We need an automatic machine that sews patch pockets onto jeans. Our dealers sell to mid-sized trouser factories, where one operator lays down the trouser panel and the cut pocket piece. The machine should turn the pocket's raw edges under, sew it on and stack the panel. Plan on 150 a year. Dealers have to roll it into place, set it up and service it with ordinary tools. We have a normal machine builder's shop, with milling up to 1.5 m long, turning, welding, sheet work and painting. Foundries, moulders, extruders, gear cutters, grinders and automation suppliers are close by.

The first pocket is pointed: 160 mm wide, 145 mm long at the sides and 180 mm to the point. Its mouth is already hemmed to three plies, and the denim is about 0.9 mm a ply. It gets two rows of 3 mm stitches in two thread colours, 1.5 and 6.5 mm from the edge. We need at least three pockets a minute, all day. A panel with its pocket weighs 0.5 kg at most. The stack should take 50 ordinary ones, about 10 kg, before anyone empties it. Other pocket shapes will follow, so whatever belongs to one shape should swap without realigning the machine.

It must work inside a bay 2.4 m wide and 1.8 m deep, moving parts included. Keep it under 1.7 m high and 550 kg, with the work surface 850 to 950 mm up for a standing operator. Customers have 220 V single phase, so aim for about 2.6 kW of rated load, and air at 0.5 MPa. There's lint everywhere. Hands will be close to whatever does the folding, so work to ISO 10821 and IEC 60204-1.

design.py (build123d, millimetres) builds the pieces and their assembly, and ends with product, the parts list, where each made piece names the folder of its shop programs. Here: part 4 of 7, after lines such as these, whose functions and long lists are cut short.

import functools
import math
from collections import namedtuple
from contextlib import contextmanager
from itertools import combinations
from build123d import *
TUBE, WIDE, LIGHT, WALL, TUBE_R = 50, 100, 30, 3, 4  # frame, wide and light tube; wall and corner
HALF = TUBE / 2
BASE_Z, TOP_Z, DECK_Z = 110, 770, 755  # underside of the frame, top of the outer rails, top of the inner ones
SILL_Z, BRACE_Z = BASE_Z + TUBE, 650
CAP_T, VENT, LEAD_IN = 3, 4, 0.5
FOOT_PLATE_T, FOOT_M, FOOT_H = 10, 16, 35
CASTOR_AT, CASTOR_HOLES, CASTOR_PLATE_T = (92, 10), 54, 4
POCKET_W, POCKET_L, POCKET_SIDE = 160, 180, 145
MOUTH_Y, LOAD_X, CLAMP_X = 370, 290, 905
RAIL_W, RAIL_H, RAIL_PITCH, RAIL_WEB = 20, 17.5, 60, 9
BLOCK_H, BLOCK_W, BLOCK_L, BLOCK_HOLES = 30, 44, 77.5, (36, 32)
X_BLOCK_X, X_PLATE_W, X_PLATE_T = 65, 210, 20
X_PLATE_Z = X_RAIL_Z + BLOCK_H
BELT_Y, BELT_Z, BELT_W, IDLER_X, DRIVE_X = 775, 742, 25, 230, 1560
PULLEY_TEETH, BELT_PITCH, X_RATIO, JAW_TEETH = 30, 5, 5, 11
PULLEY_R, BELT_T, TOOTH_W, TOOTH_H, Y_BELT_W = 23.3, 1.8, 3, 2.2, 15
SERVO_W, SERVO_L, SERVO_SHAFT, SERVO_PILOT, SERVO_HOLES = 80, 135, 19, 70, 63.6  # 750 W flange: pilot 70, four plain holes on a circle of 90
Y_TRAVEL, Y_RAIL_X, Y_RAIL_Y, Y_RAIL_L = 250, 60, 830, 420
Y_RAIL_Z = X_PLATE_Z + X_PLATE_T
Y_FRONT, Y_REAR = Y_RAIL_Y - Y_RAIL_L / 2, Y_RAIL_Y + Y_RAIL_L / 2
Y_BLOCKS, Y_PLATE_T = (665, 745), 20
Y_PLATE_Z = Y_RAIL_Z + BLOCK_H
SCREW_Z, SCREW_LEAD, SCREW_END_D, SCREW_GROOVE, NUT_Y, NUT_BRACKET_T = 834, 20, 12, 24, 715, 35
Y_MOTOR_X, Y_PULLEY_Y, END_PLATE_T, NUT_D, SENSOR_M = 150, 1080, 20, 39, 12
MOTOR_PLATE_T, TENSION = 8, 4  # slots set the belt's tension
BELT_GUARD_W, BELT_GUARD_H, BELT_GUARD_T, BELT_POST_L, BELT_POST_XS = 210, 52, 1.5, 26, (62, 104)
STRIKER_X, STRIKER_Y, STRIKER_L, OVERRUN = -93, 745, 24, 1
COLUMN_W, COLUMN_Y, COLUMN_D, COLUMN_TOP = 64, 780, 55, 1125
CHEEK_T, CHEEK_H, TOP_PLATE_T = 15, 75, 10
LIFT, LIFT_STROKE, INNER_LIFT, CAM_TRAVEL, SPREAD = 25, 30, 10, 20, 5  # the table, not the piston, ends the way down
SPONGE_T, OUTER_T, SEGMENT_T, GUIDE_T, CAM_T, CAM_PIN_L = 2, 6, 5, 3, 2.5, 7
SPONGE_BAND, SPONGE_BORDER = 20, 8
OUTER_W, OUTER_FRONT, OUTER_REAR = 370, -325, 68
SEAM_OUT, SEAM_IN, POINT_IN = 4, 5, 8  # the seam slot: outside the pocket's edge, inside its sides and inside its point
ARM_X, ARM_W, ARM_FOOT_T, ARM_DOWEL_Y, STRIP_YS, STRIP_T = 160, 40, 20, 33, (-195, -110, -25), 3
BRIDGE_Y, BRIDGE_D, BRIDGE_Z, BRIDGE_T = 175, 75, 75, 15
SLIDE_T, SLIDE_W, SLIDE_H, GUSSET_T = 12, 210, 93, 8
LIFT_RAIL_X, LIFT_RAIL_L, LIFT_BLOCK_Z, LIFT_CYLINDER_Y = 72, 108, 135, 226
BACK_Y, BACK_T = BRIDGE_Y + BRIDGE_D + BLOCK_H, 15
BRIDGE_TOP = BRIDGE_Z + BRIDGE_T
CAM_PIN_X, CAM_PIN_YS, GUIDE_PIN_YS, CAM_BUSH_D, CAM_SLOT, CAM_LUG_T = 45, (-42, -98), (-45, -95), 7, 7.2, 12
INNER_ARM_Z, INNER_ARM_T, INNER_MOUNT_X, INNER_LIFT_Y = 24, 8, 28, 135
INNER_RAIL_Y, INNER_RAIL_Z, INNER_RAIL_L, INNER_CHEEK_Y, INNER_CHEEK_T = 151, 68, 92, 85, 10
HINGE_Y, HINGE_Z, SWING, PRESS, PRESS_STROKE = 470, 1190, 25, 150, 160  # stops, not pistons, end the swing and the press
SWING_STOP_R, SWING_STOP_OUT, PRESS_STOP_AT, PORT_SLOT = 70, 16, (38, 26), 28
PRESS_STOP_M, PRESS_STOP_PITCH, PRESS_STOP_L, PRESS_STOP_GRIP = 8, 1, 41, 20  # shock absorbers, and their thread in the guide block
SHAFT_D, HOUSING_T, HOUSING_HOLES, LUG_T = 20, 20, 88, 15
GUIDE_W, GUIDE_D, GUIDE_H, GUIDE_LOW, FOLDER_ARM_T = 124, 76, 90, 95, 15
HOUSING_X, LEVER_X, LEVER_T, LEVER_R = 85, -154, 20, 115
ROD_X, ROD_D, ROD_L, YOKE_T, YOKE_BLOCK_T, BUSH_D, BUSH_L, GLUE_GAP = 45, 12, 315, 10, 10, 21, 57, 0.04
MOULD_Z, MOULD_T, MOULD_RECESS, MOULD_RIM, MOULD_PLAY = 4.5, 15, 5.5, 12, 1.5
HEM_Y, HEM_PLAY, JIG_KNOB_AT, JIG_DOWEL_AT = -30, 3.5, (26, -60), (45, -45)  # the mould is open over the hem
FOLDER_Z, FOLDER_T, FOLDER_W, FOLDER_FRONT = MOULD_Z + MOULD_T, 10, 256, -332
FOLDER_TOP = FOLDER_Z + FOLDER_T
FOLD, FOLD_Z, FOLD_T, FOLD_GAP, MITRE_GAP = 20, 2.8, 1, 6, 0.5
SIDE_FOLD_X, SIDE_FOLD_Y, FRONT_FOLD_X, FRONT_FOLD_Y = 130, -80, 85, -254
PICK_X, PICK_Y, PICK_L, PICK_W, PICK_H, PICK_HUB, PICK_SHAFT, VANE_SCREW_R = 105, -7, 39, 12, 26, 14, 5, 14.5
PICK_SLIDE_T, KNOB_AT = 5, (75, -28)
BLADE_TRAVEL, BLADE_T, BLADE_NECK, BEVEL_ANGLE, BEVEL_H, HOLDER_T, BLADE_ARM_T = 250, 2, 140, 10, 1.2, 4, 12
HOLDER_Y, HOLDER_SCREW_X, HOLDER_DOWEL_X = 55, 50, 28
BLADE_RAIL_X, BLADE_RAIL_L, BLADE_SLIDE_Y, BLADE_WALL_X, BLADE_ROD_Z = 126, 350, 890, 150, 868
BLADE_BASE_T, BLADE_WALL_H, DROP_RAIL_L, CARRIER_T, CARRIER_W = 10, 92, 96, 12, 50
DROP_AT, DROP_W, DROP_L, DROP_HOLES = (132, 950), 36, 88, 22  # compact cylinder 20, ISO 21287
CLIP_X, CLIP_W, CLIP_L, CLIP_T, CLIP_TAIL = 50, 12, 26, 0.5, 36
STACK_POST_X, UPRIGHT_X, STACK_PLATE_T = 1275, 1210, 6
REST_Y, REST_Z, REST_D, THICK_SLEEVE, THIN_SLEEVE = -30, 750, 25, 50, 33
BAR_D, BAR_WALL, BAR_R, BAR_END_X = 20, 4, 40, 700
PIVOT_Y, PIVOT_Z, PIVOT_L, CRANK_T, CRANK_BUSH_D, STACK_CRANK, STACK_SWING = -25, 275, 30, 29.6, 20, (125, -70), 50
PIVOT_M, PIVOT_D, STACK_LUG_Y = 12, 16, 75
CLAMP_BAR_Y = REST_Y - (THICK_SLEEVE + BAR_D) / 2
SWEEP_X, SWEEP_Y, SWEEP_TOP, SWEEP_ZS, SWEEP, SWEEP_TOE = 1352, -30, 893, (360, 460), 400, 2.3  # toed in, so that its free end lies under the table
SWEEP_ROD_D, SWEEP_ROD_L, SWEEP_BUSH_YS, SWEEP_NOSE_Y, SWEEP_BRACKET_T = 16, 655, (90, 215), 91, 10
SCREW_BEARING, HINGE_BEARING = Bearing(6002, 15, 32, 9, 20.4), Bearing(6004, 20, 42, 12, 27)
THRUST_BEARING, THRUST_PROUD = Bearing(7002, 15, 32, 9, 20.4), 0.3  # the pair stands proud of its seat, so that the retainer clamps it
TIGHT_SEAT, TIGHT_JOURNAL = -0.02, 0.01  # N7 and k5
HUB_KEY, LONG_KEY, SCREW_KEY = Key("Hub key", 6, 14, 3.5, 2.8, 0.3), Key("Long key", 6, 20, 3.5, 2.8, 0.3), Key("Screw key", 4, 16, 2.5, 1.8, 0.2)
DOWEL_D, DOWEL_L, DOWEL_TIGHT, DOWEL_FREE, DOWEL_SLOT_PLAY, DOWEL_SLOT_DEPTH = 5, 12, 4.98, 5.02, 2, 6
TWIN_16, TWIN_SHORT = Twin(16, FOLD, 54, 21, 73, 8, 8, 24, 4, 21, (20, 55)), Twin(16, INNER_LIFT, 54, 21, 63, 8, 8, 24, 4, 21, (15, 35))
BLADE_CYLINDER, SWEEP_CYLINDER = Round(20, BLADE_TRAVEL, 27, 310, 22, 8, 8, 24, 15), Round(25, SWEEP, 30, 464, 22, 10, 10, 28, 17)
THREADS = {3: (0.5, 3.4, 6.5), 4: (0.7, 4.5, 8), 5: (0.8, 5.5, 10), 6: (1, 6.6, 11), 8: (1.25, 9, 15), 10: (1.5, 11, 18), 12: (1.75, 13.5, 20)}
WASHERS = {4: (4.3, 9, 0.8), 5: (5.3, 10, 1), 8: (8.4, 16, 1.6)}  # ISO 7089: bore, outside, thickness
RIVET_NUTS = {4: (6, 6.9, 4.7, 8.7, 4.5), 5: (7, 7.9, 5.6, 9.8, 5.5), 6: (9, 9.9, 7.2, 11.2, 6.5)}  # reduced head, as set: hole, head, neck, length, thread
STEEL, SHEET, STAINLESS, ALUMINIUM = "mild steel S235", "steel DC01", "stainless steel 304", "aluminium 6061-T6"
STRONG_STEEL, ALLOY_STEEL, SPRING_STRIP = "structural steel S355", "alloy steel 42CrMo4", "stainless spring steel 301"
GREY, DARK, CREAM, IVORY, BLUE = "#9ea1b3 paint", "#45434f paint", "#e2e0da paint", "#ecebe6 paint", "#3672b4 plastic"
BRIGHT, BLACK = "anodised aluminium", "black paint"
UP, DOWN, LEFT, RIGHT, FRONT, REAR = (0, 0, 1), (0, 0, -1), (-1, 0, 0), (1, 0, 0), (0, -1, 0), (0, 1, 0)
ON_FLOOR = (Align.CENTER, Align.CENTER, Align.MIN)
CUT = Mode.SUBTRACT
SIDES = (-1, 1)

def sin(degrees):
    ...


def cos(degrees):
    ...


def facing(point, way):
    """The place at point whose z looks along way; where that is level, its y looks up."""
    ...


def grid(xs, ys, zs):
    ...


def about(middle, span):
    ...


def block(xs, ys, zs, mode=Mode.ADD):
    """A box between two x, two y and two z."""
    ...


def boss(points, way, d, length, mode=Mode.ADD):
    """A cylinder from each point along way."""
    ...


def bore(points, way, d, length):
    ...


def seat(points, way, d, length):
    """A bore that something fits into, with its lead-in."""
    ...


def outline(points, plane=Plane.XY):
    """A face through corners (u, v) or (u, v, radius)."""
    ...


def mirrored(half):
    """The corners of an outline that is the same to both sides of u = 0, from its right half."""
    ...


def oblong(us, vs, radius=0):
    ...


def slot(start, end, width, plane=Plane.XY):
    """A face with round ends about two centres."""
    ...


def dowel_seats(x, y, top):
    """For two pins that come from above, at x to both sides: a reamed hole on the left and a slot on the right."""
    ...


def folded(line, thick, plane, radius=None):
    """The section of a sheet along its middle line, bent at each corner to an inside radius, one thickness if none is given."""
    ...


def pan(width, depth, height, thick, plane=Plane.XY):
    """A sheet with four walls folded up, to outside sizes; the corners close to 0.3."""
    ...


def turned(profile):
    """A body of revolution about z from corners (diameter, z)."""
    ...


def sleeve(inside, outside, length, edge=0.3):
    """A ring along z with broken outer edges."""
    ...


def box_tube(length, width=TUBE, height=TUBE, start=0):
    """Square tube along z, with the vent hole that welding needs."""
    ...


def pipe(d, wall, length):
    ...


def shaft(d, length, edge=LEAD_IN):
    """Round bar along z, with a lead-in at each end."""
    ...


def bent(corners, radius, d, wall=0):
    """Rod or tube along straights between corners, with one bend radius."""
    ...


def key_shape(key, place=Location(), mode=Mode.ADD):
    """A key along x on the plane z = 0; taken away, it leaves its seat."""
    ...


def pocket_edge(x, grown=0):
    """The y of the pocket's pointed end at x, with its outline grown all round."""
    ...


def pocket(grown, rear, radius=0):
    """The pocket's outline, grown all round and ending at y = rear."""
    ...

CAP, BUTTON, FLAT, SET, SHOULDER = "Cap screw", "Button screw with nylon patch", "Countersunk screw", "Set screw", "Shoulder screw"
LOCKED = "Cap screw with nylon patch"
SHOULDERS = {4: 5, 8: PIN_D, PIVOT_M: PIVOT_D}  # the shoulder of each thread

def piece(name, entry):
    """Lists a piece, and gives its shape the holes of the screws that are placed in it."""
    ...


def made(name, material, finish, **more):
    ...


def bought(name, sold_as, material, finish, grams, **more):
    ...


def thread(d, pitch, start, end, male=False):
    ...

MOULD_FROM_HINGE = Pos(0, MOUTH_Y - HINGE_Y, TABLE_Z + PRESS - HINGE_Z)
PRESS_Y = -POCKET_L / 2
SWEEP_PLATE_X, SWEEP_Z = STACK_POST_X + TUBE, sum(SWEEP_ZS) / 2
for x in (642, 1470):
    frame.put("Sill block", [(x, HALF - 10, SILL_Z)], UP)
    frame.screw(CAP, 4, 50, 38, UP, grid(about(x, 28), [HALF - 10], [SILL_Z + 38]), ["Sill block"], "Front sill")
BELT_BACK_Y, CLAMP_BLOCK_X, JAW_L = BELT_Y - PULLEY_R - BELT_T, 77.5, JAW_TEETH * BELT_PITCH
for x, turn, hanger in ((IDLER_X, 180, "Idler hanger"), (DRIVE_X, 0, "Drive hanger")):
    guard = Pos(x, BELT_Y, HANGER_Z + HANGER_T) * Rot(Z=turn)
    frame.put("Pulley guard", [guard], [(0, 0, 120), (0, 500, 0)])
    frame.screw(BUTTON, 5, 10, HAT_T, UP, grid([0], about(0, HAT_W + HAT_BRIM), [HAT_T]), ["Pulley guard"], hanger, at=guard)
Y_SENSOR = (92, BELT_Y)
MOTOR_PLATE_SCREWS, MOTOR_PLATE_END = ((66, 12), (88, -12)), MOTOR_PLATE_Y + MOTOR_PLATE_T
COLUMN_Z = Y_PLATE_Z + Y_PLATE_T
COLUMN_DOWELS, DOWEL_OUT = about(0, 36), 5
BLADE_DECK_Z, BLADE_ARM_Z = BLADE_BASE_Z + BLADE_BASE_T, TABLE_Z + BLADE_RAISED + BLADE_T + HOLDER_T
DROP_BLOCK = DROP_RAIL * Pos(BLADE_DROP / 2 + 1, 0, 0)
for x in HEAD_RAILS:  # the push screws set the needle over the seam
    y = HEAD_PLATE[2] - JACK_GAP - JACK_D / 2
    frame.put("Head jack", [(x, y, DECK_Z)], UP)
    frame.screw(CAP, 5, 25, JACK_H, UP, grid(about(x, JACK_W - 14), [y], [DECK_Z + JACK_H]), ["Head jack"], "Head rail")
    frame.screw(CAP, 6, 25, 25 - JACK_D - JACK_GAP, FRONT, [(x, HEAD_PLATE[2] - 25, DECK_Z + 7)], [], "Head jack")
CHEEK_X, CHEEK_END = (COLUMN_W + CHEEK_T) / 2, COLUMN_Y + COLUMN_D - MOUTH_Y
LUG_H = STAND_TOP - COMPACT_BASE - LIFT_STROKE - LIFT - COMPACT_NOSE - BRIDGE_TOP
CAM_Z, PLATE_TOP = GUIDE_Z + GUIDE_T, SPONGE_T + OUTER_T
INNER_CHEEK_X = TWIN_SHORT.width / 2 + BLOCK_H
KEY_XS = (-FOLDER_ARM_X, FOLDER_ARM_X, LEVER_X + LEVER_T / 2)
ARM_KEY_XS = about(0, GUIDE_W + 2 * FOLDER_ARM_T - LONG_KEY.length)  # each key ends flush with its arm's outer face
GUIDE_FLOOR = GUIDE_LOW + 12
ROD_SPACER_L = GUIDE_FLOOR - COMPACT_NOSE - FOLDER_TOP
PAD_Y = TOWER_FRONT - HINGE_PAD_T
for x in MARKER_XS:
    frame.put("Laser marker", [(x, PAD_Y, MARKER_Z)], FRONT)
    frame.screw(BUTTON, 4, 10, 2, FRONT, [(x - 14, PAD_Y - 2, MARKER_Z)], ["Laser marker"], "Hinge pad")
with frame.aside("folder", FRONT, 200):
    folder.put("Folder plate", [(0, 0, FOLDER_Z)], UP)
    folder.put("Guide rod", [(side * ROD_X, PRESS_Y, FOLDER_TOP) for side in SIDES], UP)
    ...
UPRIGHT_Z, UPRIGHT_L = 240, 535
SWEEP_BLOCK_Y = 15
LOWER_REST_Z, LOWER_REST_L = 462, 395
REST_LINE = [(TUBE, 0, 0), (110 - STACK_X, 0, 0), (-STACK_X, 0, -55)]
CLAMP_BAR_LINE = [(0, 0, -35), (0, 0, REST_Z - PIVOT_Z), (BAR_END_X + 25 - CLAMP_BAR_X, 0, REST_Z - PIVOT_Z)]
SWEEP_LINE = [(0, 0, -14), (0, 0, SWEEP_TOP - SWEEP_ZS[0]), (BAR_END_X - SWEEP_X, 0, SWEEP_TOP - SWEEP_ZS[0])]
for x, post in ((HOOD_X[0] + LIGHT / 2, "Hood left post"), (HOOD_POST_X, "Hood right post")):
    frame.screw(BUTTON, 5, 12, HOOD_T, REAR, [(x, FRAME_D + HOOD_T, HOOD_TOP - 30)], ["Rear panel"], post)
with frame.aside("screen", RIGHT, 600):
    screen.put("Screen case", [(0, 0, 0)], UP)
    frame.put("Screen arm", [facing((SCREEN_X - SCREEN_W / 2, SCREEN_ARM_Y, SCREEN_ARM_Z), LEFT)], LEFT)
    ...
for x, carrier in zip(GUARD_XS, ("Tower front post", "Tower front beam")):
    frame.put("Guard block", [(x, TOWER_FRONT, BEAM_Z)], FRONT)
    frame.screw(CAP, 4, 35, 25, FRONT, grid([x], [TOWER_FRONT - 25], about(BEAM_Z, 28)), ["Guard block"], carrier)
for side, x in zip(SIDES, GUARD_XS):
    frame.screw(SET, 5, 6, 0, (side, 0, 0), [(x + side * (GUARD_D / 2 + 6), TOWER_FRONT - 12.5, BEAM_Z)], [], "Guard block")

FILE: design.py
# ---------------------------------------------------------------- Made pieces: feed


@made("X plate", ALUMINIUM, BRIGHT, threads=[thread(SENSOR_M, 1, (Y_SENSOR[0], Y_SENSOR[1] - Y_RAIL_Y, X_PLATE_T), (Y_SENSOR[0], Y_SENSOR[1] - Y_RAIL_Y, 0))])
def make_x_plate():
    """The ball screw lies in the groove, and its nut runs in the window."""
    with BuildPart() as part:
        Box(X_PLATE_W, Y_RAIL_L, X_PLATE_T, align=ON_FLOOR)
        extrude(outline(oblong(about(0, 74), (-165, 165), 8)), X_PLATE_T, mode=CUT)
        block(about(0, SCREW_GROOVE), about(0, Y_RAIL_L), (X_PLATE_T / 2, X_PLATE_T), CUT)
    return part.part


@made("Belt block", ALUMINIUM, BRIGHT)
def make_belt_block():
    with BuildPart() as part:
        block(about(0, JAW_L), (-20, 0), (-24, X_PLATE_Z - BELT_Z))
    return part.part


JAW_GROOVES = [(k - (JAW_TEETH - 1) / 2) * BELT_PITCH for k in range(JAW_TEETH)]


@made("Belt jaw", ALUMINIUM, BRIGHT)
def make_belt_jaw():
    """Its grooves take the belt's teeth."""
    with BuildPart() as part:
        block(about(0, JAW_L), (0, 6), about(0, 48))
        for x in JAW_GROOVES:
            extrude(slot((x, -BELT_W / 2), (x, BELT_W / 2), TOOTH_W, Plane.XZ), -TOOTH_H, mode=CUT)
    return part.part


@made("Nut bracket", ALUMINIUM, BRIGHT)
def make_nut_bracket():
    with BuildPart() as part:
        block(about(0, 68), (-NUT_BRACKET_T, 0), (-23, Y_PLATE_Z - SCREW_Z))
        seat([(0, 0, 0)], FRONT, NUT_D + 0.1, NUT_BRACKET_T)
    return part.part


@made("Rear bearing plate", ALUMINIUM, BRIGHT)
def make_rear_bearing_plate():
    """Holds the pair of bearings that take the screw's thrust."""
    with BuildPart() as part:
        block((-50, 100), (0, END_PLATE_T), about(0, 52))
        seat([(0, END_PLATE_T, 0)], FRONT, THRUST_BEARING.outside + TIGHT_SEAT, 2 * THRUST_BEARING.width - THRUST_PROUD)
        bore([(0, 0, 0)], REAR, THRUST_BEARING.outside - 4, END_PLATE_T)
    return part.part


@made("Bearing retainer", STAINLESS, "stainless steel")
def make_bearing_retainer():
    with BuildPart() as part:
        extrude(outline(oblong(about(0, 56), about(0, 42), 4), Plane.XZ), -3)
        bore([(0, 0, 0)], REAR, THRUST_BEARING.outside - 5, 3)
    return part.part


@made("Front bearing plate", ALUMINIUM, BRIGHT)
def make_front_bearing_plate():
    """Its bearing is free to slide as the screw warms."""
    with BuildPart() as part:
        block(about(0, 90), (-15, 0), (X_PLATE_Z - SCREW_Z, 24))
        seat([(0, 0, 0)], FRONT, SCREW_BEARING.outside + 0.02, SCREW_BEARING.width + 0.5)
        bore([(0, 0, 0)], FRONT, SCREW_BEARING.outside - 4, 15)
    return part.part


@made("Y motor plate", ALUMINIUM, BRIGHT, threads=[thread(4, 0.7, (x - Y_MOTOR_X, MOTOR_PLATE_T, 0), (x - Y_MOTOR_X, 0, 0)) for x in BELT_POST_XS])
def make_y_motor_plate():
    with BuildPart() as part:
        extrude(outline([(44, -44, 5), (44, 44, 5), (-44, 44, 5), (-44, 24, 5), (-96, 24, 5), (-96, -24, 5), (-44, -24, 5), (-44, -44, 5)], Plane.XZ), -MOTOR_PLATE_T)
        bore([(0, 0, 0)], REAR, SERVO_PILOT + 0.3, MOTOR_PLATE_T)
        for x, z in MOTOR_PLATE_SCREWS:
            extrude(slot(*[(end, z) for end in about(x - Y_MOTOR_X, TENSION)], THREADS[6][1], Plane.XZ), -MOTOR_PLATE_T, mode=CUT)
    return part.part


@made("Belt guard", SHEET, GREY)
def make_belt_guard():
    with BuildPart() as part:
        pan(BELT_GUARD_W, BELT_GUARD_H, BELT_POST_L + BELT_GUARD_T - 1, BELT_GUARD_T)
    return part.part


@made("Y plate", ALUMINIUM, BRIGHT)
def make_y_plate():
    with BuildPart() as part:
        block(about(0, 200), (Y_FRONT + 5 - COLUMN_Y, COLUMN_D), (0, Y_PLATE_T))
        dowel_seats(COLUMN_DOWELS[1], COLUMN_D / 2, Y_PLATE_T)
    return part.part


@made("Y striker", ALUMINIUM, BRIGHT)
def make_y_striker():
    """Meets a buffer if the feed overruns."""
    with BuildPart() as part:
        block(about(0, 14), about(0, STRIKER_L), (Y_RAIL_Z + 2 - Y_PLATE_Z, 0))
    return part.part


@made("Column", ALUMINIUM, BRIGHT)
def make_column():
    with BuildPart() as part:
        Box(COLUMN_W, COLUMN_D, COLUMN_TOP - COLUMN_Z, align=ON_FLOOR)
        seat(grid(COLUMN_DOWELS, [0], [0]), UP, DOWEL_TIGHT, DOWEL_L)
        with Locations(*grid(COLUMN_DOWELS, [0], [DOWEL_L])):
            Cone(DOWEL_TIGHT / 2, 0, 1.5, align=ON_FLOOR, mode=CUT)
    return part.part


@made("Arm cheek", ALUMINIUM, BRIGHT)
def make_arm_cheek():
    with BuildPart() as part:
        block(about(0, CHEEK_T), (0, CHEEK_END - BACK_Y - BACK_T), (0, CHEEK_H))
    return part.part


@made("Arm top plate", ALUMINIUM, BRIGHT)
def make_arm_top_plate():
    half, nose = COLUMN_W / 2 + CHEEK_T, LIFT_CYLINDER_Y - 26 - CHEEK_END
    with BuildPart() as part:
        extrude(outline(mirrored([(28, nose, 4), (28, nose + 52, 10), (half, nose + 90, 10), (half, 0, 3)])), TOP_PLATE_T)
    return part.part


# ---------------------------------------------------------------- Made pieces: transfer clamp


@made("Lift back plate", ALUMINIUM, BRIGHT)
def make_lift_back_plate():
    with BuildPart() as part:
        extrude(outline(oblong(about(0, SLIDE_W + 20), (-45, 72), 6), Plane.XZ), -BACK_T)
    return part.part


@made("Lift slide plate", ALUMINIUM, BRIGHT)
def make_lift_slide_plate():
    """An ear to each rail block; the cylinder stands between them."""
    with BuildPart() as part:
        extrude(outline(mirrored([(SLIDE_W / 2, 0), (SLIDE_W / 2, SLIDE_H, 8), (46, SLIDE_H, 8), (27, 55, 8), (27, 22, 6)]), Plane.XZ), -SLIDE_T)
        bore(grid(about(0, 2 * LIFT_RAIL_X), [0], [LIFT_BLOCK_Z - BRIDGE_TOP]), REAR, 18, SLIDE_T)
    return part.part


@made("Lift gusset", ALUMINIUM, BRIGHT)
def make_lift_gusset():
    with BuildPart() as part:
        extrude(outline([(0, 0), (0, 80), (-8, 80), (-45, 6), (-45, 0)], Plane.YZ), GUSSET_T / 2, both=True)
    return part.part


@made("Lift lug", ALUMINIUM, "aluminium")
def make_lift_lug():
    with BuildPart() as part:
        Box(40, 20, LUG_H, align=ON_FLOOR)
    return part.part


@made("Clamp bridge", ALUMINIUM, BRIGHT)
def make_clamp_bridge():
    with BuildPart() as part:
        block(about(0, 2 * ARM_X + ARM_W), (0, BRIDGE_D), (0, BRIDGE_T))
    return part.part


@made("Clamp arm", ALUMINIUM, BRIGHT)
def make_clamp_arm():
    """Cranked down from the bridge to the outer plate."""
    top, end = BRIDGE_Z - PLATE_TOP, BRIDGE_Y + 65
    with BuildPart() as part:
        extrude(outline([(5, 0), (70, 0), (108, top - 18, 8), (end, top - 18), (end, top), (100, top), (62, ARM_FOOT_T, 8), (5, ARM_FOOT_T)], Plane.YZ), ARM_W / 2, both=True)
        seat([(0, ARM_DOWEL_Y, 0)], UP, DOWEL_TIGHT, ARM_FOOT_T)
    return part.part


def outer_clamp_face(inset, rear, from_seam):
    side = OUTER_W / 2 - inset
    return outline(oblong((-side, side), (OUTER_FRONT + inset, rear), 10)) - outline(pocket(SEAM_OUT + from_seam, rear + 1, 4))


@made("Outer clamp plate", ALUMINIUM, BRIGHT, threads=[thread(4, 0.7, (x, STRIP_YS[0], OUTER_T), (x, STRIP_YS[0], 0)) for x in about(0, 2 * ARM_X)])
def make_outer_clamp_plate():
    with BuildPart() as part:
        extrude(outer_clamp_face(0, OUTER_REAR, 0), OUTER_T)
        dowel_seats(ARM_X, ARM_DOWEL_Y, OUTER_T)
    return part.part


@made("Outer sponge", "foam", "black rubber")
def make_outer_sponge():
    """A band along the seam and a narrow border. It ends ahead of the arms, so that the plate doesn't stand on its heel."""
    with BuildPart() as part:
        extrude(outer_clamp_face(1, SPONGE_BORDER, 1), SPONGE_T)
        extrude(outer_clamp_face(1 + SPONGE_BORDER, 0, 1 + SPONGE_BAND), SPONGE_T, mode=CUT)
    return part.part


@made("Clamp strip", STAINLESS, "stainless steel")
def make_clamp_strip():
    with BuildPart() as part:
        extrude(outline(oblong(about(0, 20), about(0, STRIP_YS[2] - STRIP_YS[0] + 30), 4)), STRIP_T)
        bore([(0, STRIP_YS[0] - STRIP_YS[1], 0)], UP, THREADS[4][1], STRIP_T)
    return part.part


INNER_BLOCK_ZS = about(INNER_RAIL_Z - BRIDGE_Z, INNER_RAIL_L)
INNER_STEP_Y = BRIDGE_Y - 2 - INNER_LIFT_Y


@made("Inner lift block", ALUMINIUM, BRIGHT)
def make_inner_lift_block():
    """Its step lies under the bridge; the cylinder is on its front, the rail on its side."""
    with BuildPart() as part:
        block(about(0, TWIN_SHORT.width), (0, 75), INNER_BLOCK_ZS)
        block(about(0, TWIN_SHORT.width), (INNER_STEP_Y, 75), (0, INNER_BLOCK_ZS[1]), CUT)
    return part.part


@made("Inner cheek", ALUMINIUM, BRIGHT)
def make_inner_cheek():
    """Leads the pad's tilting moment into the rail block, past the cylinder's rods."""
    with BuildPart() as part:
        block((0, INNER_CHEEK_T), (0, INNER_RAIL_Y + BLOCK_W / 2 - INNER_CHEEK_Y), (0, 58))
    return part.part


@made("Inner arm", ALUMINIUM, BRIGHT)
def make_inner_arm():
    """Forked round the cam lug, with an ear for the cheek."""
    fork, end, ear = mirrored([(38, 4, 4), (12, 4, 2), (12, 40, 5)]), INNER_LIFT_Y - 1, INNER_CHEEK_X + INNER_CHEEK_T + 2
    with BuildPart() as part:
        extrude(outline([*fork, (-38, 40, 10), (-28, 75, 10), (-28, end, 4), (28, end, 2), (28, end - 7, 2), (ear, end - 7, 2), (ear, INNER_CHEEK_Y - 2, 5), (38, 55, 10)]), INNER_ARM_T)
    return part.part


@made("Inner mount", ALUMINIUM, "aluminium")
def make_inner_mount():
    with BuildPart() as part:
        block(about(0, 20), (0, 21), (0, INNER_ARM_Z - CAM_Z))
    return part.part


@made("Inner guide plate", STAINLESS, "stainless steel")
def make_inner_guide_plate():
    """Its cross slots guide the side segments."""
    with BuildPart() as part:
        extrude(outline(mirrored([(58, -125, 6), (58, -4, 6), (40, 28, 4)])), GUIDE_T)
        bore(grid([0], GUIDE_PIN_YS, [0]), UP, CAM_SLOT, GUIDE_T)
        for x, y, _ in grid(about(0, 2 * CAM_PIN_X - SPREAD), CAM_PIN_YS, [0]):
            extrude(slot((x - SPREAD / 2, y), (x + SPREAD / 2, y), CAM_SLOT), GUIDE_T, mode=CUT)
    return part.part

@made("Cam plate", STAINLESS, "stainless steel")
def make_cam_plate():
    """Drawn back, its slanted slots pull the side segments in for the second row of stitches."""
    with BuildPart() as part:
        extrude(outline(mirrored([(56, -128, 6), (56, -26, 6), (10, -20, 4), (10, CAM_LUG_T / 2, 2)])), CAM_T)
        for y in GUIDE_PIN_YS:
            extrude(slot((0, y), (0, y - CAM_TRAVEL), CAM_SLOT), CAM_T, mode=CUT)
        for side in SIDES:
            for y in CAM_PIN_YS:
                extrude(slot((side * CAM_PIN_X, y), (side * (CAM_PIN_X - SPREAD), y - CAM_TRAVEL), CAM_SLOT), CAM_T, mode=CUT)
    return part.part


@made("Cam lug", ALUMINIUM, BRIGHT)
def make_cam_lug():
    with BuildPart() as part:
        extrude(outline(mirrored([(10, 0), (10, 23, 2), (23, 23), (23, 38, 2)]), Plane.XZ), -CAM_LUG_T)
    return part.part


SEGMENT_X = POCKET_W / 2 - SEAM_IN
CENTRE_SEGMENT = mirrored([(0, pocket_edge(0, -2 * SEAM_IN), 3), (18, pocket_edge(18, -2 * SEAM_IN), 2), (18, 0, 2)])
NOTCH_XS = about(CLIP_X, CLIP_W + 4)
CLIP_NOTCH = [(SEGMENT_X, 0), (NOTCH_XS[1], 0), (NOTCH_XS[1], -CLIP_L - 4), (NOTCH_XS[0], -CLIP_L - 4), (NOTCH_XS[0], 0)]
SIDE_SEGMENT = [(x, y, 2) for x, y in ((24, 0), (24, pocket_edge(24, -POINT_IN)), (SEGMENT_X, pocket_edge(SEGMENT_X, -POINT_IN)), *CLIP_NOTCH)]


@made("Centre segment", STAINLESS, "stainless steel")
def make_centre_segment():
    with BuildPart() as part:
        extrude(outline(CENTRE_SEGMENT), SEGMENT_T)
    return part.part


@made("Side segment", STAINLESS, "stainless steel")
def make_side_segment():
    with BuildPart() as part:
        extrude(outline(SIDE_SEGMENT), SEGMENT_T / 2, both=True)
    return part.part


@made("Centre sponge", "foam", "black rubber")
def make_centre_sponge():
    with BuildPart() as part:
        extrude(outline(CENTRE_SEGMENT), SPONGE_T)
    return part.part


@made("Side sponge", "foam", "black rubber")
def make_side_sponge():
    with BuildPart() as part:
        extrude(outline(SIDE_SEGMENT), SPONGE_T / 2, both=True)
    return part.part


# ---------------------------------------------------------------- Made pieces: centre blade


@made("Blade slide base", ALUMINIUM, BRIGHT)
def make_blade_slide_base():
    with BuildPart() as part:
        block((-BLOCK_W / 2, 44), (-40, DROP_AT[1] - BLADE_SLIDE_Y + 20), (0, BLADE_BASE_T))
    return part.part


@made("Blade slide wall", ALUMINIUM, BRIGHT, threads=[thread(8, 1.25, (7.5, -40, BLADE_ROD_Z - BLADE_DECK_Z), (7.5, -25, BLADE_ROD_Z - BLADE_DECK_Z))])
def make_blade_slide_wall():
    """Carries the upright rail that keeps the blade level."""
    with BuildPart() as part:
        block((0, 15), about(0, 80), (0, BLADE_WALL_H))
    return part.part


@made("Blade carrier", ALUMINIUM, BRIGHT)
def make_blade_carrier():
    with BuildPart() as part:
        block(about(0, CARRIER_T), about(0, CARRIER_W), (DROP_BLOCK.position.Z - 25.5 - BLADE_ARM_Z, 0))
    return part.part


HOLDER_YS = about(HOLDER_Y, 35)


@made("Blade arm", ALUMINIUM, BLACK)
def make_blade_arm():
    """Cranked to the left, clear of the feed's column; its tail takes the drop cylinder's rod."""
    rod_x, rod_y, half = DROP_AT[0] - LOAD_X, DROP_AT[1] - MOUTH_Y - BLADE_TRAVEL, BLADE_NECK / 2
    with BuildPart() as part:
        extrude(outline([(-half, HOLDER_YS[0], 5), (half, HOLDER_YS[0], 5), (half, 115, 10), (-55, 140, 20), (-135, 230, 20), (-135, rod_y + 15, 5), (-185, rod_y + 15, 5),
                (-185, 215, 20), (-half, 100, 20)]), BLADE_ARM_T)
        bore([(rod_x, rod_y, 0)], UP, 10, BLADE_ARM_T)
        seat(grid(about(0, 2 * HOLDER_DOWEL_X), [HOLDER_Y], [0]), UP, DOWEL_TIGHT, BLADE_ARM_T)
    return part.part


@made("Blade holder", STAINLESS, "blackened steel")
def make_blade_holder():
    """Spot-welded across the blade's neck."""
    with BuildPart() as part:
        extrude(outline(oblong(about(0, BLADE_NECK - 4), [y - HOLDER_Y for y in HOLDER_YS], 4)), HOLDER_T)
        dowel_seats(HOLDER_DOWEL_X, 0, HOLDER_T)
    return part.part


BLADE_EDGE = [(-POCKET_W / 2, HOLDER_Y), (-POCKET_W / 2, -POCKET_SIDE), (0, -POCKET_L), (POCKET_W / 2, -POCKET_SIDE), (POCKET_W / 2, HOLDER_Y)]


@made("Centre blade", SPRING_STRIP, "blackened steel")
def make_centre_blade():
    """The pocket's finished outline: the blank is folded round its edge, which is thinned from below to lead the folding blades in."""
    wedge = [(0, 0), (BEVEL_H * cos(BEVEL_ANGLE) / sin(BEVEL_ANGLE), 0), (0, BEVEL_H)]
    with BuildPart() as part:
        extrude(outline(mirrored([(0, -POCKET_L, 2), (POCKET_W / 2, -POCKET_SIDE, 2), (POCKET_W / 2, 22, 4), (BLADE_NECK / 2, 32, 6), (BLADE_NECK / 2, HOLDER_YS[1] + 2, 4)])), BLADE_T)
        for start, end in zip(BLADE_EDGE, BLADE_EDGE[1:]):
            way = Vector(end) - Vector(start)
            extrude(outline(wedge, Plane(facing(start, way))), way.length, mode=CUT)
        bore(grid(about(0, 2 * HOLDER_SCREW_X), [HOLDER_Y], [0]), UP, 6, BLADE_T)
    return part.part


@made("Blade clip", SPRING_STRIP, "blackened steel", flexible=True)
def make_blade_clip():
    """Presses the blank's hem on the blade; only the end of its tail is spot-welded, and the rest flexes."""
    mid = CLIP_T / 2
    with BuildPart() as part:
        extrude(folded([(CLIP_TAIL, mid), (6, mid), (0, 3), (6 - CLIP_L, 0), (-CLIP_L, 3)], CLIP_T, Plane.YZ, 4 * CLIP_T), CLIP_W / 2, both=True)
    return part.part


# ---------------------------------------------------------------- Made pieces: folder


def keyed_bore(x, length):
    """Along x, for the hinge shaft and a key to DIN 6885."""
    seat([(x, 0, 0)], RIGHT, SHAFT_D + 0.02, length)
    block((x, x + length), (0, SHAFT_D / 2 + HUB_KEY.way), about(0, HUB_KEY.width), CUT)


SHAFT_ENDS, SHAFT_KEYS = (LEVER_X - 4, HOUSING_X + HOUSING_T + 2), [(x, LONG_KEY) for x in (*ARM_KEY_XS, KEY_XS[2])]


@made("Hinge shaft", "steel C45", "steel")
def make_hinge_shaft():
    with BuildPart() as part:
        boss([(SHAFT_ENDS[0], 0, 0)], RIGHT, SHAFT_D + TIGHT_JOURNAL, SHAFT_ENDS[1] - SHAFT_ENDS[0])
        chamfer(part.edges().filter_by(GeomType.CIRCLE), 2 * LEAD_IN)
        for x, key in SHAFT_KEYS:
            key_shape(key, facing((x, SHAFT_D / 2 - key.seat, 0), REAR), CUT)
    return part.part


@made("Hinge spacer", ALUMINIUM, "aluminium")
def make_hinge_spacer():
    with BuildPart() as part:
        sleeve(SHAFT_D + 0.5, 26, HOUSING_X - GUIDE_W / 2 - FOLDER_ARM_T)
    return part.part


@made("Hinge housing", ALUMINIUM, BRIGHT)
def make_hinge_housing():
    """Its wide screw holes set the mould over the blade."""
    base = PAD_Y - HINGE_Y
    with BuildPart() as part:
        extrude(outline([(base, -54), (base, 54), (base - 20, 54), (base - 20, 28, 8), (-28, 28, 26), (-28, -28, 26), (base - 20, -28, 8), (base - 20, -54)], Plane.YZ), HOUSING_T)
        seat([(0, 0, 0)], RIGHT, HINGE_BEARING.outside + TIGHT_SEAT, HINGE_BEARING.width)
        bore(grid([HOUSING_T / 2], [base], about(0, HOUSING_HOLES)), FRONT, 11, 20)
        bore([(0, 0, 0)], RIGHT, HINGE_BEARING.outside - 6, HOUSING_T)
    return part.part


@made("Folder arm", ALUMINIUM, BRIGHT)
def make_folder_arm():
    end = MOULD_FROM_HINGE.position.Y + PRESS_Y - GUIDE_D / 2
    with BuildPart() as part:
        extrude(outline([(24, -24, 20), (24, 24, 20), (-30, 24, 20), (-95, 50, 20), (end, 50, 4), (end, -30, 4), (-140, -30, 20), (-60, -24, 20)], Plane.YZ),
                FOLDER_ARM_T / 2, both=True)
        keyed_bore(-FOLDER_ARM_T / 2, FOLDER_ARM_T)
    return part.part


@made("Swing lever", STRONG_STEEL, GREY)
def make_swing_lever():
    y, z, stop = LEVER_R * sin(SWING / 2), -LEVER_R * cos(SWING / 2), PAD_Y - SWING_STOP_OUT - HINGE_Y
    with BuildPart() as part:
        extrude(outline([(20, 20, 16), (-20, 20, 16), (-20, -14, 20), (y - 12, z - 12, 8), (y + 12, z - 12, 8), (y + 12, z + 12, 8), (stop, -86, 8), (stop, -54, 8),
                (20, -30, 10)], Plane.YZ), LEVER_T)
        keyed_bore(0, LEVER_T)
    return part.part


WELL_W = 54
WELL = outline(mirrored([(PORT_SLOT / 2, -GUIDE_D / 2 - 16, 8), (PORT_SLOT / 2, -WELL_W / 2, 2), (WELL_W / 2, -WELL_W / 2, 8), (WELL_W / 2, WELL_W / 2, 8)]), Plane.XY.offset(GUIDE_FLOOR - GUIDE_LOW))


PRESS_STOPS = [(x, PRESS_STOP_AT[1]) for x in about(0, 2 * PRESS_STOP_AT[0])]


@made("Guide block", ALUMINIUM, BRIGHT, threads=[thread(PRESS_STOP_M, PRESS_STOP_PITCH, (*at, GUIDE_H), (*at, GUIDE_H - PRESS_STOP_GRIP)) for at in PRESS_STOPS])
def make_guide_block():
    """The press cylinder stands in its well, between two ball bushes; the well is open to the front for the lower port.
    A screwdriver reaches the press stops from below."""
    rods = about(0, 2 * ROD_X)
    with BuildPart() as part:
        Box(GUIDE_W, GUIDE_D, GUIDE_H, align=ON_FLOOR)
        extrude(WELL, GUIDE_H, mode=CUT)
        bore([(0, 0, 0)], UP, 20, GUIDE_H)
        seat(grid(rods, [0], [GUIDE_H]), DOWN, BUSH_D + GLUE_GAP, BUSH_L)
        bore(grid(rods, [0], [0]), UP, ROD_D + 2, GUIDE_H)
        bore([(*at, 0) for at in PRESS_STOPS], UP, THREADS[PRESS_STOP_M][1], GUIDE_H - PRESS_STOP_GRIP)
    return part.part


@made("Guide rod", "hardened shaft steel", "chrome")
def make_guide_rod():
    with BuildPart() as part:
        shaft(ROD_D, ROD_L)
    return part.part


@made("Rod yoke", ALUMINIUM, BRIGHT)
def make_rod_yoke():
    """Ties the rods together, passes behind the cylinder, and lands on the press stops."""
    with BuildPart() as part:
        extrude(outline(mirrored([(30, 28, 5), (30, -12, 4), (ROD_X + 12, -12, 8), (ROD_X + 12, 42, 12)])), YOKE_T)
    return part.part


@made("Yoke block", ALUMINIUM, BRIGHT)
def make_yoke_block():
    with BuildPart() as part:
        Box(25, 30, YOKE_BLOCK_T, align=ON_FLOOR)
    return part.part


@made("Press rod spacer", ALUMINIUM, "aluminium")
def make_press_rod_spacer():
    with BuildPart() as part:
        sleeve(THREADS[8][1], 16, ROD_SPACER_L)
    return part.part


JIG_KNOBS, JIG_DOWELS = ([(side * x, y) for side in SIDES] for x, y in (JIG_KNOB_AT, JIG_DOWEL_AT))


@made("Folder plate", ALUMINIUM, BRIGHT, threads=[thread(5, 0.8, (x, KNOB_AT[1], FOLDER_T), (x, KNOB_AT[1], 0)) for x in about(0, 2 * KNOB_AT[0])])
def make_folder_plate():
    """The front blade's ears pass through the two short windows, and the picks stand in the rear corners."""
    with BuildPart() as part:
        extrude(outline(mirrored([(FOLDER_W / 2, FOLDER_FRONT, 10), (FOLDER_W / 2, HEM_Y, 6), (KNOB_AT[0] + 10, HEM_Y, 5), (KNOB_AT[0] + 10, -12, 6)])), FOLDER_T)
        extrude(outline(oblong(about(0, 80), (FOLDER_FRONT + 20, -150), 10)), FOLDER_T, mode=CUT)
        for side in SIDES:
            extrude(outline(oblong(about(side * FRONT_FOLD_X, 62), (FRONT_FOLD_Y + 4, FRONT_FOLD_Y + 16 + FOLD), 4)), FOLDER_T, mode=CUT)
            extrude(outline(oblong(about(side * FRONT_FOLD_X, 62), (-200, -125), 10)), FOLDER_T, mode=CUT)
        bore([(*spot, 0) for spot in JIG_KNOBS], UP, THREADS[5][1], FOLDER_T)
        seat([(*spot, 0) for spot in JIG_DOWELS], UP, DOWEL_TIGHT, FOLDER_T)
    return part.part


MOULD_HOLLOW = outline(pocket(MOULD_PLAY, HEM_Y + 8, 3.5))


@made("Pocket mould", ALUMINIUM, "aluminium", threads=[thread(5, 0.8, (*spot, MOULD_T), (*spot, MOULD_RECESS)) for spot in JIG_KNOBS])
def make_pocket_mould():
    """Its rim wipes the blank down past the centre blade; two horns do so at the hem, with room for three plies."""
    with BuildPart() as part:
        extrude(outline(pocket(MOULD_RIM, 0, 8)), MOULD_T)
        extrude(outline(oblong(about(0, POCKET_W + 2 * HEM_PLAY), (HEM_Y, -HEM_Y), 2)), MOULD_T, mode=CUT)
        extrude(MOULD_HOLLOW, MOULD_RECESS, mode=CUT)
        bore(grid(about(0, 2 * ROD_X), [PRESS_Y], [0]), UP, 12, MOULD_T)
        bore([(0, PRESS_Y, 0)], UP, 15, MOULD_T)
        dowel_seats(*JIG_DOWEL_AT, MOULD_T)
    return part.part


FOLD_EAR, FOLD_UNDER, SIDE_FOLD_L = FOLDER_TOP + TWIN_16.thick - 1, FOLD - FOLD_GAP, 130
MITRE_X = POCKET_W / 2 - FOLD_UNDER  # side and front blades meet along a mitre at each shoulder
MITRE_Y = pocket_edge(MITRE_X, FOLD_GAP) + FOLD


@made("Side folding blade", SPRING_STRIP, "stainless steel")
def make_side_folding_blade():
    reach, mid, half = SIDE_FOLD_X + 1 + TWIN_16.plate + FOLD - POCKET_W / 2 - FOLD_GAP, FOLD_T / 2, SIDE_FOLD_L / 2
    with BuildPart() as part:
        extrude(folded([(mid, FOLD_EAR), (mid, FOLD_Z + mid), (-reach, FOLD_Z + mid)], FOLD_T, Plane.XZ, 4 * FOLD_T), half, both=True)
        for side in SIDES:
            extrude(outline([(side * half, 14), (side * half, FOLD_EAR), (side * 27, FOLD_EAR)], Plane.YZ), FOLD_T, mode=CUT)
            extrude(outline([(-reach, side * half), (FOLD_UNDER - reach, side * half), (-reach, side * (SIDE_FOLD_Y - MITRE_Y))], Plane.XY.offset(FOLD_Z)), FOLD_T, mode=CUT)
    return part.part


@made("Front folding blade", SPRING_STRIP, "stainless steel")
def make_front_folding_blade():
    """Its edge is the pocket's pointed end, from shoulder to shoulder; an ear rises to each cylinder."""
    back, mid, half = FRONT_FOLD_Y + 1 + TWIN_16.plate, FOLD_T / 2, FRONT_FOLD_X + 25
    shoulder, tip = SIDE_FOLD_Y - SIDE_FOLD_L / 2 - MITRE_GAP - FOLD - back, MITRE_X - MITRE_GAP
    edge = [(POCKET_W / 2 + 15, shoulder, 4), (POCKET_W / 2 - MITRE_GAP, shoulder), (tip, pocket_edge(tip, FOLD_GAP) - back, 2), (0, pocket_edge(0, FOLD_GAP) - back, 2)]
    with BuildPart() as part:
        extrude(folded([(mid, FOLD_EAR), (mid, FOLD_Z + mid), (10, FOLD_Z + mid)], FOLD_T, Plane.YZ, 4 * FOLD_T), half, both=True)
        extrude(outline(oblong(about(0, 2 * half - 100), (14, FOLD_EAR + 10), 4), Plane.XZ), -FOLD_T, mode=CUT)
        extrude(outline(mirrored([(half, 10), (half, 30, 4), *edge]), Plane.XY.offset(FOLD_Z)), FOLD_T)
    return part.part


@made("Pick slide", ALUMINIUM, BRIGHT)
def make_pick_slide():
    """Set to the pocket's width in its slot, and locked by the knob."""
    x, y = KNOB_AT[0] - PICK_X, KNOB_AT[1] - PICK_Y
    with BuildPart() as part:
        extrude(outline([(19, 18, 6), (-19, 18, 6), (-19, y + 12, 6), (x - 16, y + 12, 6), (x - 16, y - 12, 6), (19, y - 12, 6)]), PICK_SLIDE_T / 2, both=True)
        extrude(slot((x - 5, y), (x + 5, y), THREADS[5][1]), PICK_SLIDE_T / 2, both=True, mode=CUT)
        Hole(3.5)
    return part.part


@made("Corner pick", SPRING_STRIP, "stainless steel")
def make_corner_pick():
    """Tucks in the end of the hem, where the side blade stops."""
    heel = PICK_HUB / 2
    with BuildPart() as part:
        extrude(outline(mirrored([(heel, -heel, heel - 1), (heel, heel), (PICK_W / 2, PICK_HUB), (PICK_W / 2, PICK_L, 4)])), FOLD_T)
    return part.part


@made("Pick hub", STAINLESS, "stainless steel")
def make_pick_hub():
    with BuildPart() as part:
        boss([(0, 0, 0)], UP, PICK_HUB, PICK_H - FOLD_T)
        seat([(0, 0, PICK_H - FOLD_T)], DOWN, PICK_SHAFT + 0.02, PICK_H - FOLD_T)
    return part.part


# ---------------------------------------------------------------- Made pieces: stacker


@made("Stacker post", STEEL, GREY)
def make_stacker_post():
    with BuildPart() as part:
        box_tube(DECK_Z - SILL_Z - 30)
    return part.part


@made("Stacker upright", STEEL, GREY)
def make_stacker_upright():
    """The rest bars pass through both its walls, and are welded at each."""
    with BuildPart() as part:
        box_tube(UPRIGHT_L)
        bore([(-HALF, 0, LOWER_REST_Z - UPRIGHT_Z), (-HALF, -HALF - REST_Y, REST_Z - UPRIGHT_Z)], RIGHT, REST_D + 0.2, TUBE)
        bore([(HALF, 0, PIVOT_Z - UPRIGHT_Z)], LEFT, THREADS[PIVOT_M][1], WALL)
    return part.part


@made("Stacker lower plate", STEEL, GREY)
def make_stacker_lower_plate():
    """Its slots set the rest bar's height."""
    with BuildPart() as part:
        extrude(outline(oblong((-HALF, 85), about(0, 316), 3), Plane.XZ), STACK_PLATE_T)
        for z in (-107, 118):
            extrude(slot((0, z - 28), (0, z + 28), THREADS[6][1], Plane.XZ), STACK_PLATE_T, mode=CUT)
    return part.part


@made("Stacker upper plate", STEEL, GREY)
def make_stacker_upper_plate():
    with BuildPart() as part:
        extrude(outline(oblong((-12, 80), (-100, 69), 3), Plane.XZ), STACK_PLATE_T)
        extrude(slot((0, -75), (0, 50), THREADS[6][1], Plane.XZ), STACK_PLATE_T, mode=CUT)
    return part.part


@made("Pivot pad", STEEL, GREY)
def make_pivot_pad():
    with BuildPart() as part:
        block((-LUG_T, 0), about(0, 40), about(0, 40))
    return part.part


@made("Stacker lug", STEEL, GREY)
def make_stacker_lug():
    with BuildPart() as part:
        extrude(outline([(-STACK_LUG_Y, -14), (16, -14, 10), (16, 14, 10), (-STACK_LUG_Y, 30)], Plane.YZ), LUG_T)
    return part.part


@made("Lower rest bar", STRONG_STEEL, GREY)
def make_lower_rest_bar():
    with BuildPart() as part:
        pipe(REST_D, BAR_WALL, TUBE + LOWER_REST_L)
    return part.part


@made("Rest bar", STRONG_STEEL, GREY)
def make_rest_bar():
    with BuildPart() as part:
        bent(REST_LINE, 2 * BAR_R, REST_D, BAR_WALL)
    return part.part


@made("Clamp bar", STRONG_STEEL, "chrome")
def make_clamp_bar():
    with BuildPart() as part:
        bent(CLAMP_BAR_LINE, BAR_R, BAR_D, BAR_WALL)
    return part.part


@made("Sweep bar", STRONG_STEEL, "chrome")
def make_sweep_bar():
    with BuildPart() as part:
        bent(SWEEP_LINE, BAR_R, BAR_D, BAR_WALL)
    return part.part


@made("Stacker crank", ALUMINIUM, BLACK)
def make_stacker_crank():
    bar, (y, z) = CLAMP_BAR_Y - PIVOT_Y, STACK_CRANK
    with BuildPart() as part:
        extrude(outline([(bar - 18, -22), (bar - 18, 22), (55, 22, 30), (y + 20, z, 12), (y, z - 20, 12), (45, -10, 20), (20, -22, 10)], Plane.YZ),
                CRANK_T / 2, both=True)
        seat([(CRANK_T / 2, 0, 0)], LEFT, CRANK_BUSH_D, CRANK_T)
        seat([(0, bar, 22)], DOWN, BAR_D + 0.5, 44)
    return part.part


@made("Sweep plate", STEEL, GREY)
def make_sweep_plate():
    with BuildPart() as part:
        extrude(outline(oblong((TUBE_R, SWEEP_BUSH_YS[1] + 35), about(0, 170), 4), Plane.YZ), 8)
    return part.part


@made("Sweep bracket", STEEL, GREY, threads=[thread(SWEEP_CYLINDER.nose, 1.5, (0, 0, 0), (0, -SWEEP_BRACKET_T, 0))])
def make_sweep_bracket():
    with BuildPart() as part:
        block((SWEEP_PLATE_X + 8 - SWEEP_X, 21), (-SWEEP_BRACKET_T, 0), about(0, 40))
    return part.part


@made("Sweep yoke", ALUMINIUM, BLACK, threads=[thread(SWEEP_CYLINDER.thread, 1.25, (0, 10, 0), (0, -10, 0))])
def make_sweep_yoke():
    with BuildPart() as part:
        Box(25, 20, SWEEP_ZS[1] - SWEEP_ZS[0] + 24)
    return part.part


@made("Sweep rod", "hardened shaft steel", "chrome")
def make_sweep_rod():
    with BuildPart() as part:
        shaft(SWEEP_ROD_D, SWEEP_ROD_L, 0.3)
    return part.part


@made("Sweep tie", ALUMINIUM, BLACK)
def make_sweep_tie():
    """Ties the rods' tails together, and passes round the cylinder."""
    half = (SWEEP_ZS[1] - SWEEP_ZS[0]) / 2
    with BuildPart() as part:
        extrude(outline([(-12, -half - 12, 5), (32, -half - 12, 10), (32, half + 12, 10), (-12, half + 12, 5), (-12, half - 12, 5), (20, half - 12, 10), (20, 12 - half, 10), (-12, 12 - half, 5)],
                Plane.XZ), -8)
    return part.part


@made("Sweep block", ALUMINIUM, BLACK)
def make_sweep_block():
    with BuildPart() as part:
        block((-BAR_D / 2 - 6, BAR_D / 2 + 8), (-18, SWEEP_BLOCK_Y - 10 - SWEEP_Y), about(0, 24))
        seat([(0, 0, 12)], DOWN, BAR_D + 0.5, 24)
    return part.part


# ---------------------------------------------------------------- Bought pieces: screws, feet and bearings


def hexagon(across, zs, mode=Mode.ADD, turn=0):
    with BuildSketch(Plane.XY.offset(min(zs))) as section:
        RegularPolygon(across / 2, 6, major_radius=False, rotation=turn)
    extrude(section.sketch, abs(zs[1] - zs[0]), mode=mode)


def case(width, depth, zs, radius):
    """A box with rounded upright edges."""
    extrude(outline(oblong(about(0, width), about(0, depth), radius), Plane.XY.offset(zs[0])), zs[1] - zs[0])


HEADS = {CAP: {3: (5.5, 3, 2.5), 4: (7, 4, 3), 5: (8.5, 5, 4), 6: (10, 6, 5), 8: (13, 8, 6), 10: (16, 10, 8)},  # across, high, key
         BUTTON: {3: (5.7, 1.65, 2), 4: (7.6, 2.2, 2.5), 5: (9.5, 2.75, 3), 6: (10.5, 3.3, 4)},
         FLAT: {3: (6.72, 0, 2), 4: (8.96, 0, 2.5), 5: (11.2, 0, 3)}, SET: {3: (3, 0, 1.5), 5: (5, 0, 2.5), 6: (6, 0, 3), 8: (8, 0, 4)},
         SHOULDER: {4: (9, 3, 3), 8: (16, 7, 5), 12: (24, 11, 8)}}


@functools.cache
def make_screw(kind, d, length, grip=0):
    across, high, key = HEADS[CAP if kind == LOCKED else kind][d]
    if kind == FLAT:
        head = [(across, 0), (d, (d - across) / 2)]
    elif kind == BUTTON:
        head = [(0.65 * across, high), (across, 0.3), (across, 0), (d, 0)]
    elif kind == SHOULDER:
        head = [(across, high), (across, 0), (SHOULDERS[d] - 0.02, 0), (SHOULDERS[d] - 0.02, -grip), (d, -grip)]
    else:
        head = [(across, high), (across, 0), (d, 0)] if high else [(d, 0)]
    with BuildPart() as part:
        turned([(0, high), *head, (d, -length), (0, -length)])
        hexagon(key, (high - 0.55 * key, high), CUT)
    return part.part


def washer(d):
    bore_d, outside, thick = WASHERS[d]
    with BuildPart() as part:
        pipe(outside, (outside - bore_d) / 2, thick)
    return part.part


@piece("Washer M4", {"bought": "ISO7089 M4"})
def make_washer_m4():
    return washer(4)


@piece("Washer M5", {"bought": "ISO7089 M5"})
def make_washer_m5():
    return washer(5)


@piece("Washer M8", {"bought": "ISO7089 M8"})
def make_washer_m8():
    return washer(8)


def sold_rivet_nut(d, grams):
    length, threaded = RIVET_NUTS[d][3:]
    return bought(f"Rivet nut M{d}", f"steel rivet nut M{d} with a small head, for walls to 3, set flush", "steel", "zinc steel", grams,
                  threads=[thread(d, THREADS[d][0], (0, 0, threaded - length), (0, 0, -length))])


def rivet_nut(d):  # as set, but without the fold behind the wall
    hole, head, neck, length, threaded = RIVET_NUTS[d]
    with BuildPart() as part:
        turned([(neck, 0), (head, 0), (hole, (hole - head) / 2), (hole, -length), (d, -length), (d, threaded - length), (neck, threaded - length)])
    return part.part


@sold_rivet_nut(4, 1.1)
def make_rivet_nut_m4():
    return rivet_nut(4)


@sold_rivet_nut(5, 1.6)
def make_rivet_nut_m5():
    return rivet_nut(5)


@sold_rivet_nut(6, 3.4)
def make_rivet_nut_m6():
    return rivet_nut(6)


def nut(d, across, high):
    with BuildPart() as part:
        hexagon(across, (0, high))
        Hole(d / 2)
    return part.part


FOOT = "levelling foot M16 x 80, base 80"


@bought("Foot base", FOOT, "PA6", "black plastic", 30)
def make_foot_base():
    with BuildPart() as part:
        turned([(0, 0), (80, 0), (80, 8, 3), (36, 22, 6), (30, FOOT_H - 9), (0, FOOT_H - 9)])
    return part.part


@bought("Foot stud", FOOT, "steel", "zinc steel", 189, threads=[thread(FOOT_M, 2, (0, 0, FOOT_H), (0, 0, FOOT_H + 80), True)])
def make_foot_stud():
    with BuildPart() as part:
        hexagon(24, (FOOT_H - 9, FOOT_H))
        boss([(0, 0, FOOT_H)], UP, FOOT_M, 80)
    return part.part


@piece("Foot nut", {"bought": "ISO4032 M16"})
def make_foot_nut():
    return nut(FOOT_M, 24, 14.8)


@piece("Rod nut", {"bought": "ISO4035 M8"})
def make_rod_nut():
    return nut(8, 13, 4)


@piece("Folder stop", {"bought": "ISO4017 M10x30"})
def make_folder_stop():
    with BuildPart() as part:
        hexagon(16, (0, 6.4))
        boss([(0, 0, 0)], DOWN, 10, 30)
    return part.part


@piece("Folder stop nut", {"bought": "ISO4035 M10"})
def make_folder_stop_nut():
    return nut(10, 16, 5)


@bought("Press stop", "miniature shock absorber M8 x 1, stroke 8, 3.5 J, for slow heavy loads, with positive stop", "steel", "blackened steel", 12,
        threads=[thread(PRESS_STOP_M, PRESS_STOP_PITCH, (0, 0, 0), (0, 0, -PRESS_STOP_L), True)])
def make_press_stop():
    with BuildPart() as part:
        boss([(0, 0, 0)], DOWN, PRESS_STOP_M, PRESS_STOP_L)
        block(about(0, PRESS_STOP_M), about(0, 1.2), (-PRESS_STOP_L, 1.5 - PRESS_STOP_L), CUT)
    return part.part


@bought("Press stop nut", "thin nut ISO 8675 M8 x 1", "steel", "zinc steel", 3, threads=[thread(PRESS_STOP_M, PRESS_STOP_PITCH, (0, 0, 0), (0, 0, 4))])
def make_press_stop_nut():
    return nut(PRESS_STOP_M, 13, 4)


@piece("Dowel pin", {"bought": f"ISO2338 {DOWEL_D}x{DOWEL_L}"})
def make_dowel_pin():
    with BuildPart() as part:
        shaft(DOWEL_D, DOWEL_L)
    return part.part


CASTOR, CASTOR_AXLE = "heavy-duty swivel castor with plate, nylon wheel 50 x 32, 200 kg", (23, -45)


@bought("Castor fork", CASTOR, "steel", "zinc steel", 390)
def make_castor_fork():
    x, z = CASTOR_AXLE
    with BuildPart() as part:
        case(CASTOR_HOLES + 14, CASTOR_HOLES + 14, (-CASTOR_PLATE_T, 0), 6)
        boss([(0, 0, -CASTOR_PLATE_T)], DOWN, 50, 12)
        for y in (-17, 20):
            extrude(outline([(-15, -12), (15, -12), (x + 11, z + 6, 8), (x + 6, z - 9, 6), (x - 9, z - 6, 6)], Plane.XZ.offset(-y)), 3)
        boss([(x, -22, z)], REAR, 10, 44)
        boss([(x, -17, z), (x, 16, z)], REAR, 16, 1)
    return part.part


@bought("Castor wheel", CASTOR, "PA6", "black plastic", 70)
def make_castor_wheel():
    with BuildPart() as part:
        boss([(CASTOR_AXLE[0], -16, CASTOR_AXLE[1])], REAR, 50, 32)
        fillet(part.edges().filter_by(GeomType.CIRCLE), 4)
        bore([(CASTOR_AXLE[0], -16, CASTOR_AXLE[1])], REAR, 10, 32)
    return part.part


def bearing_ring(size, inner):
    with BuildPart() as part:
        if inner:
            pipe(size.shoulder, (size.shoulder - size.bore) / 2, size.width)
        else:
            sleeve(size.shoulder + 0.1, size.outside, size.width)
    return part.part


@piece("Screw bearing inner ring", {"bought": f"BEARING {SCREW_BEARING.code}"})
def make_screw_bearing_inner_ring():
    return bearing_ring(SCREW_BEARING, True)


@piece("Screw bearing outer ring", {"bought": f"BEARING {SCREW_BEARING.code}"})
def make_screw_bearing_outer_ring():
    return bearing_ring(SCREW_BEARING, False)


THRUST_PAIR = f"sealed angular-contact ball bearing {THRUST_BEARING.code}, 15 x 32 x 9, 30 degrees, one of a preloaded face-to-face pair"


@bought("Thrust bearing inner ring", THRUST_PAIR, "steel", "steel", 10)
def make_thrust_bearing_inner_ring():
    return bearing_ring(THRUST_BEARING, True)


@bought("Thrust bearing outer ring", THRUST_PAIR, "steel", "steel", 21)
def make_thrust_bearing_outer_ring():
    return bearing_ring(THRUST_BEARING, False)


@piece("Hinge bearing inner ring", {"bought": f"BEARING {HINGE_BEARING.code}"})
def make_hinge_bearing_inner_ring():
    return bearing_ring(HINGE_BEARING, True)


@piece("Hinge bearing outer ring", {"bought": f"BEARING {HINGE_BEARING.code}"})
def make_hinge_bearing_outer_ring():
    return bearing_ring(HINGE_BEARING, False)


@bought("Ball bush", "linear ball bush LM12LUU", "steel", "steel", 80)
def make_ball_bush():
    with BuildPart() as part:
        sleeve(ROD_D + 0.04, BUSH_D, BUSH_L)
    return part.part


@bought("Bush housing", "linear ball bush 16 in its housing, SC16UU", "aluminium", "aluminium", 200)
def make_bush_housing():
    with BuildPart() as part:
        extrude(outline(mirrored([(25, 0), (25, 32.5), (14, 32.5), (11, 38.5)]), Plane.XZ), 22, both=True)
        bore([(0, -22, 19)], REAR, SWEEP_ROD_D + 0.06, 44)
    return part.part


@bought("Crank bush", f"sintered bronze bush ISO 2795 {PIVOT_D} x {CRANK_BUSH_D} x 12", "bronze", "bronze", 9)
def make_crank_bush():
    with BuildPart() as part:
        sleeve(PIVOT_D + 0.03, CRANK_BUSH_D + 0.04, 12)
    return part.part


@bought("Cam bush", "dry-running flanged polymer bush 5 x 7 x 7", "acetal (POM)", "grey plastic", 0.3)
def make_cam_bush():
    top = CAM_PIN_L - 0.1
    with BuildPart() as part:
        turned([(5.03, 0), (CAM_BUSH_D, 0), (CAM_BUSH_D, top - 1.2), (11, top - 1.2), (11, top), (5.03, top)])
    return part.part


def sold_key(key, grams):
    return bought(key.name, f"parallel key DIN6885 A {key.width} x {key.width} x {key.length}, steel C45", "steel C45", "steel", grams)


def parallel_key(key):
    with BuildPart() as part:
        key_shape(key)
        chamfer(part.edges().filter_by(Plane.XY), key.chamfer)
    return part.part


@sold_key(HUB_KEY, 3.6)
def make_hub_key():
    return parallel_key(HUB_KEY)


@sold_key(LONG_KEY, 5.3)
def make_long_key():
    return parallel_key(LONG_KEY)


@sold_key(SCREW_KEY, 1.9)
def make_screw_key():
    return parallel_key(SCREW_KEY)


# ---------------------------------------------------------------- Bought pieces: feed


def rail_section(play=0):
    side, waist = RAIL_W / 2 + play, 7.3 + play
    return outline(mirrored([(side, -play), (side, 7.9), (waist, 10.2), (waist, 11.9), (side, 14), (side, 16.6 + play), (side - 0.9, RAIL_H + play)]), Plane.YZ)
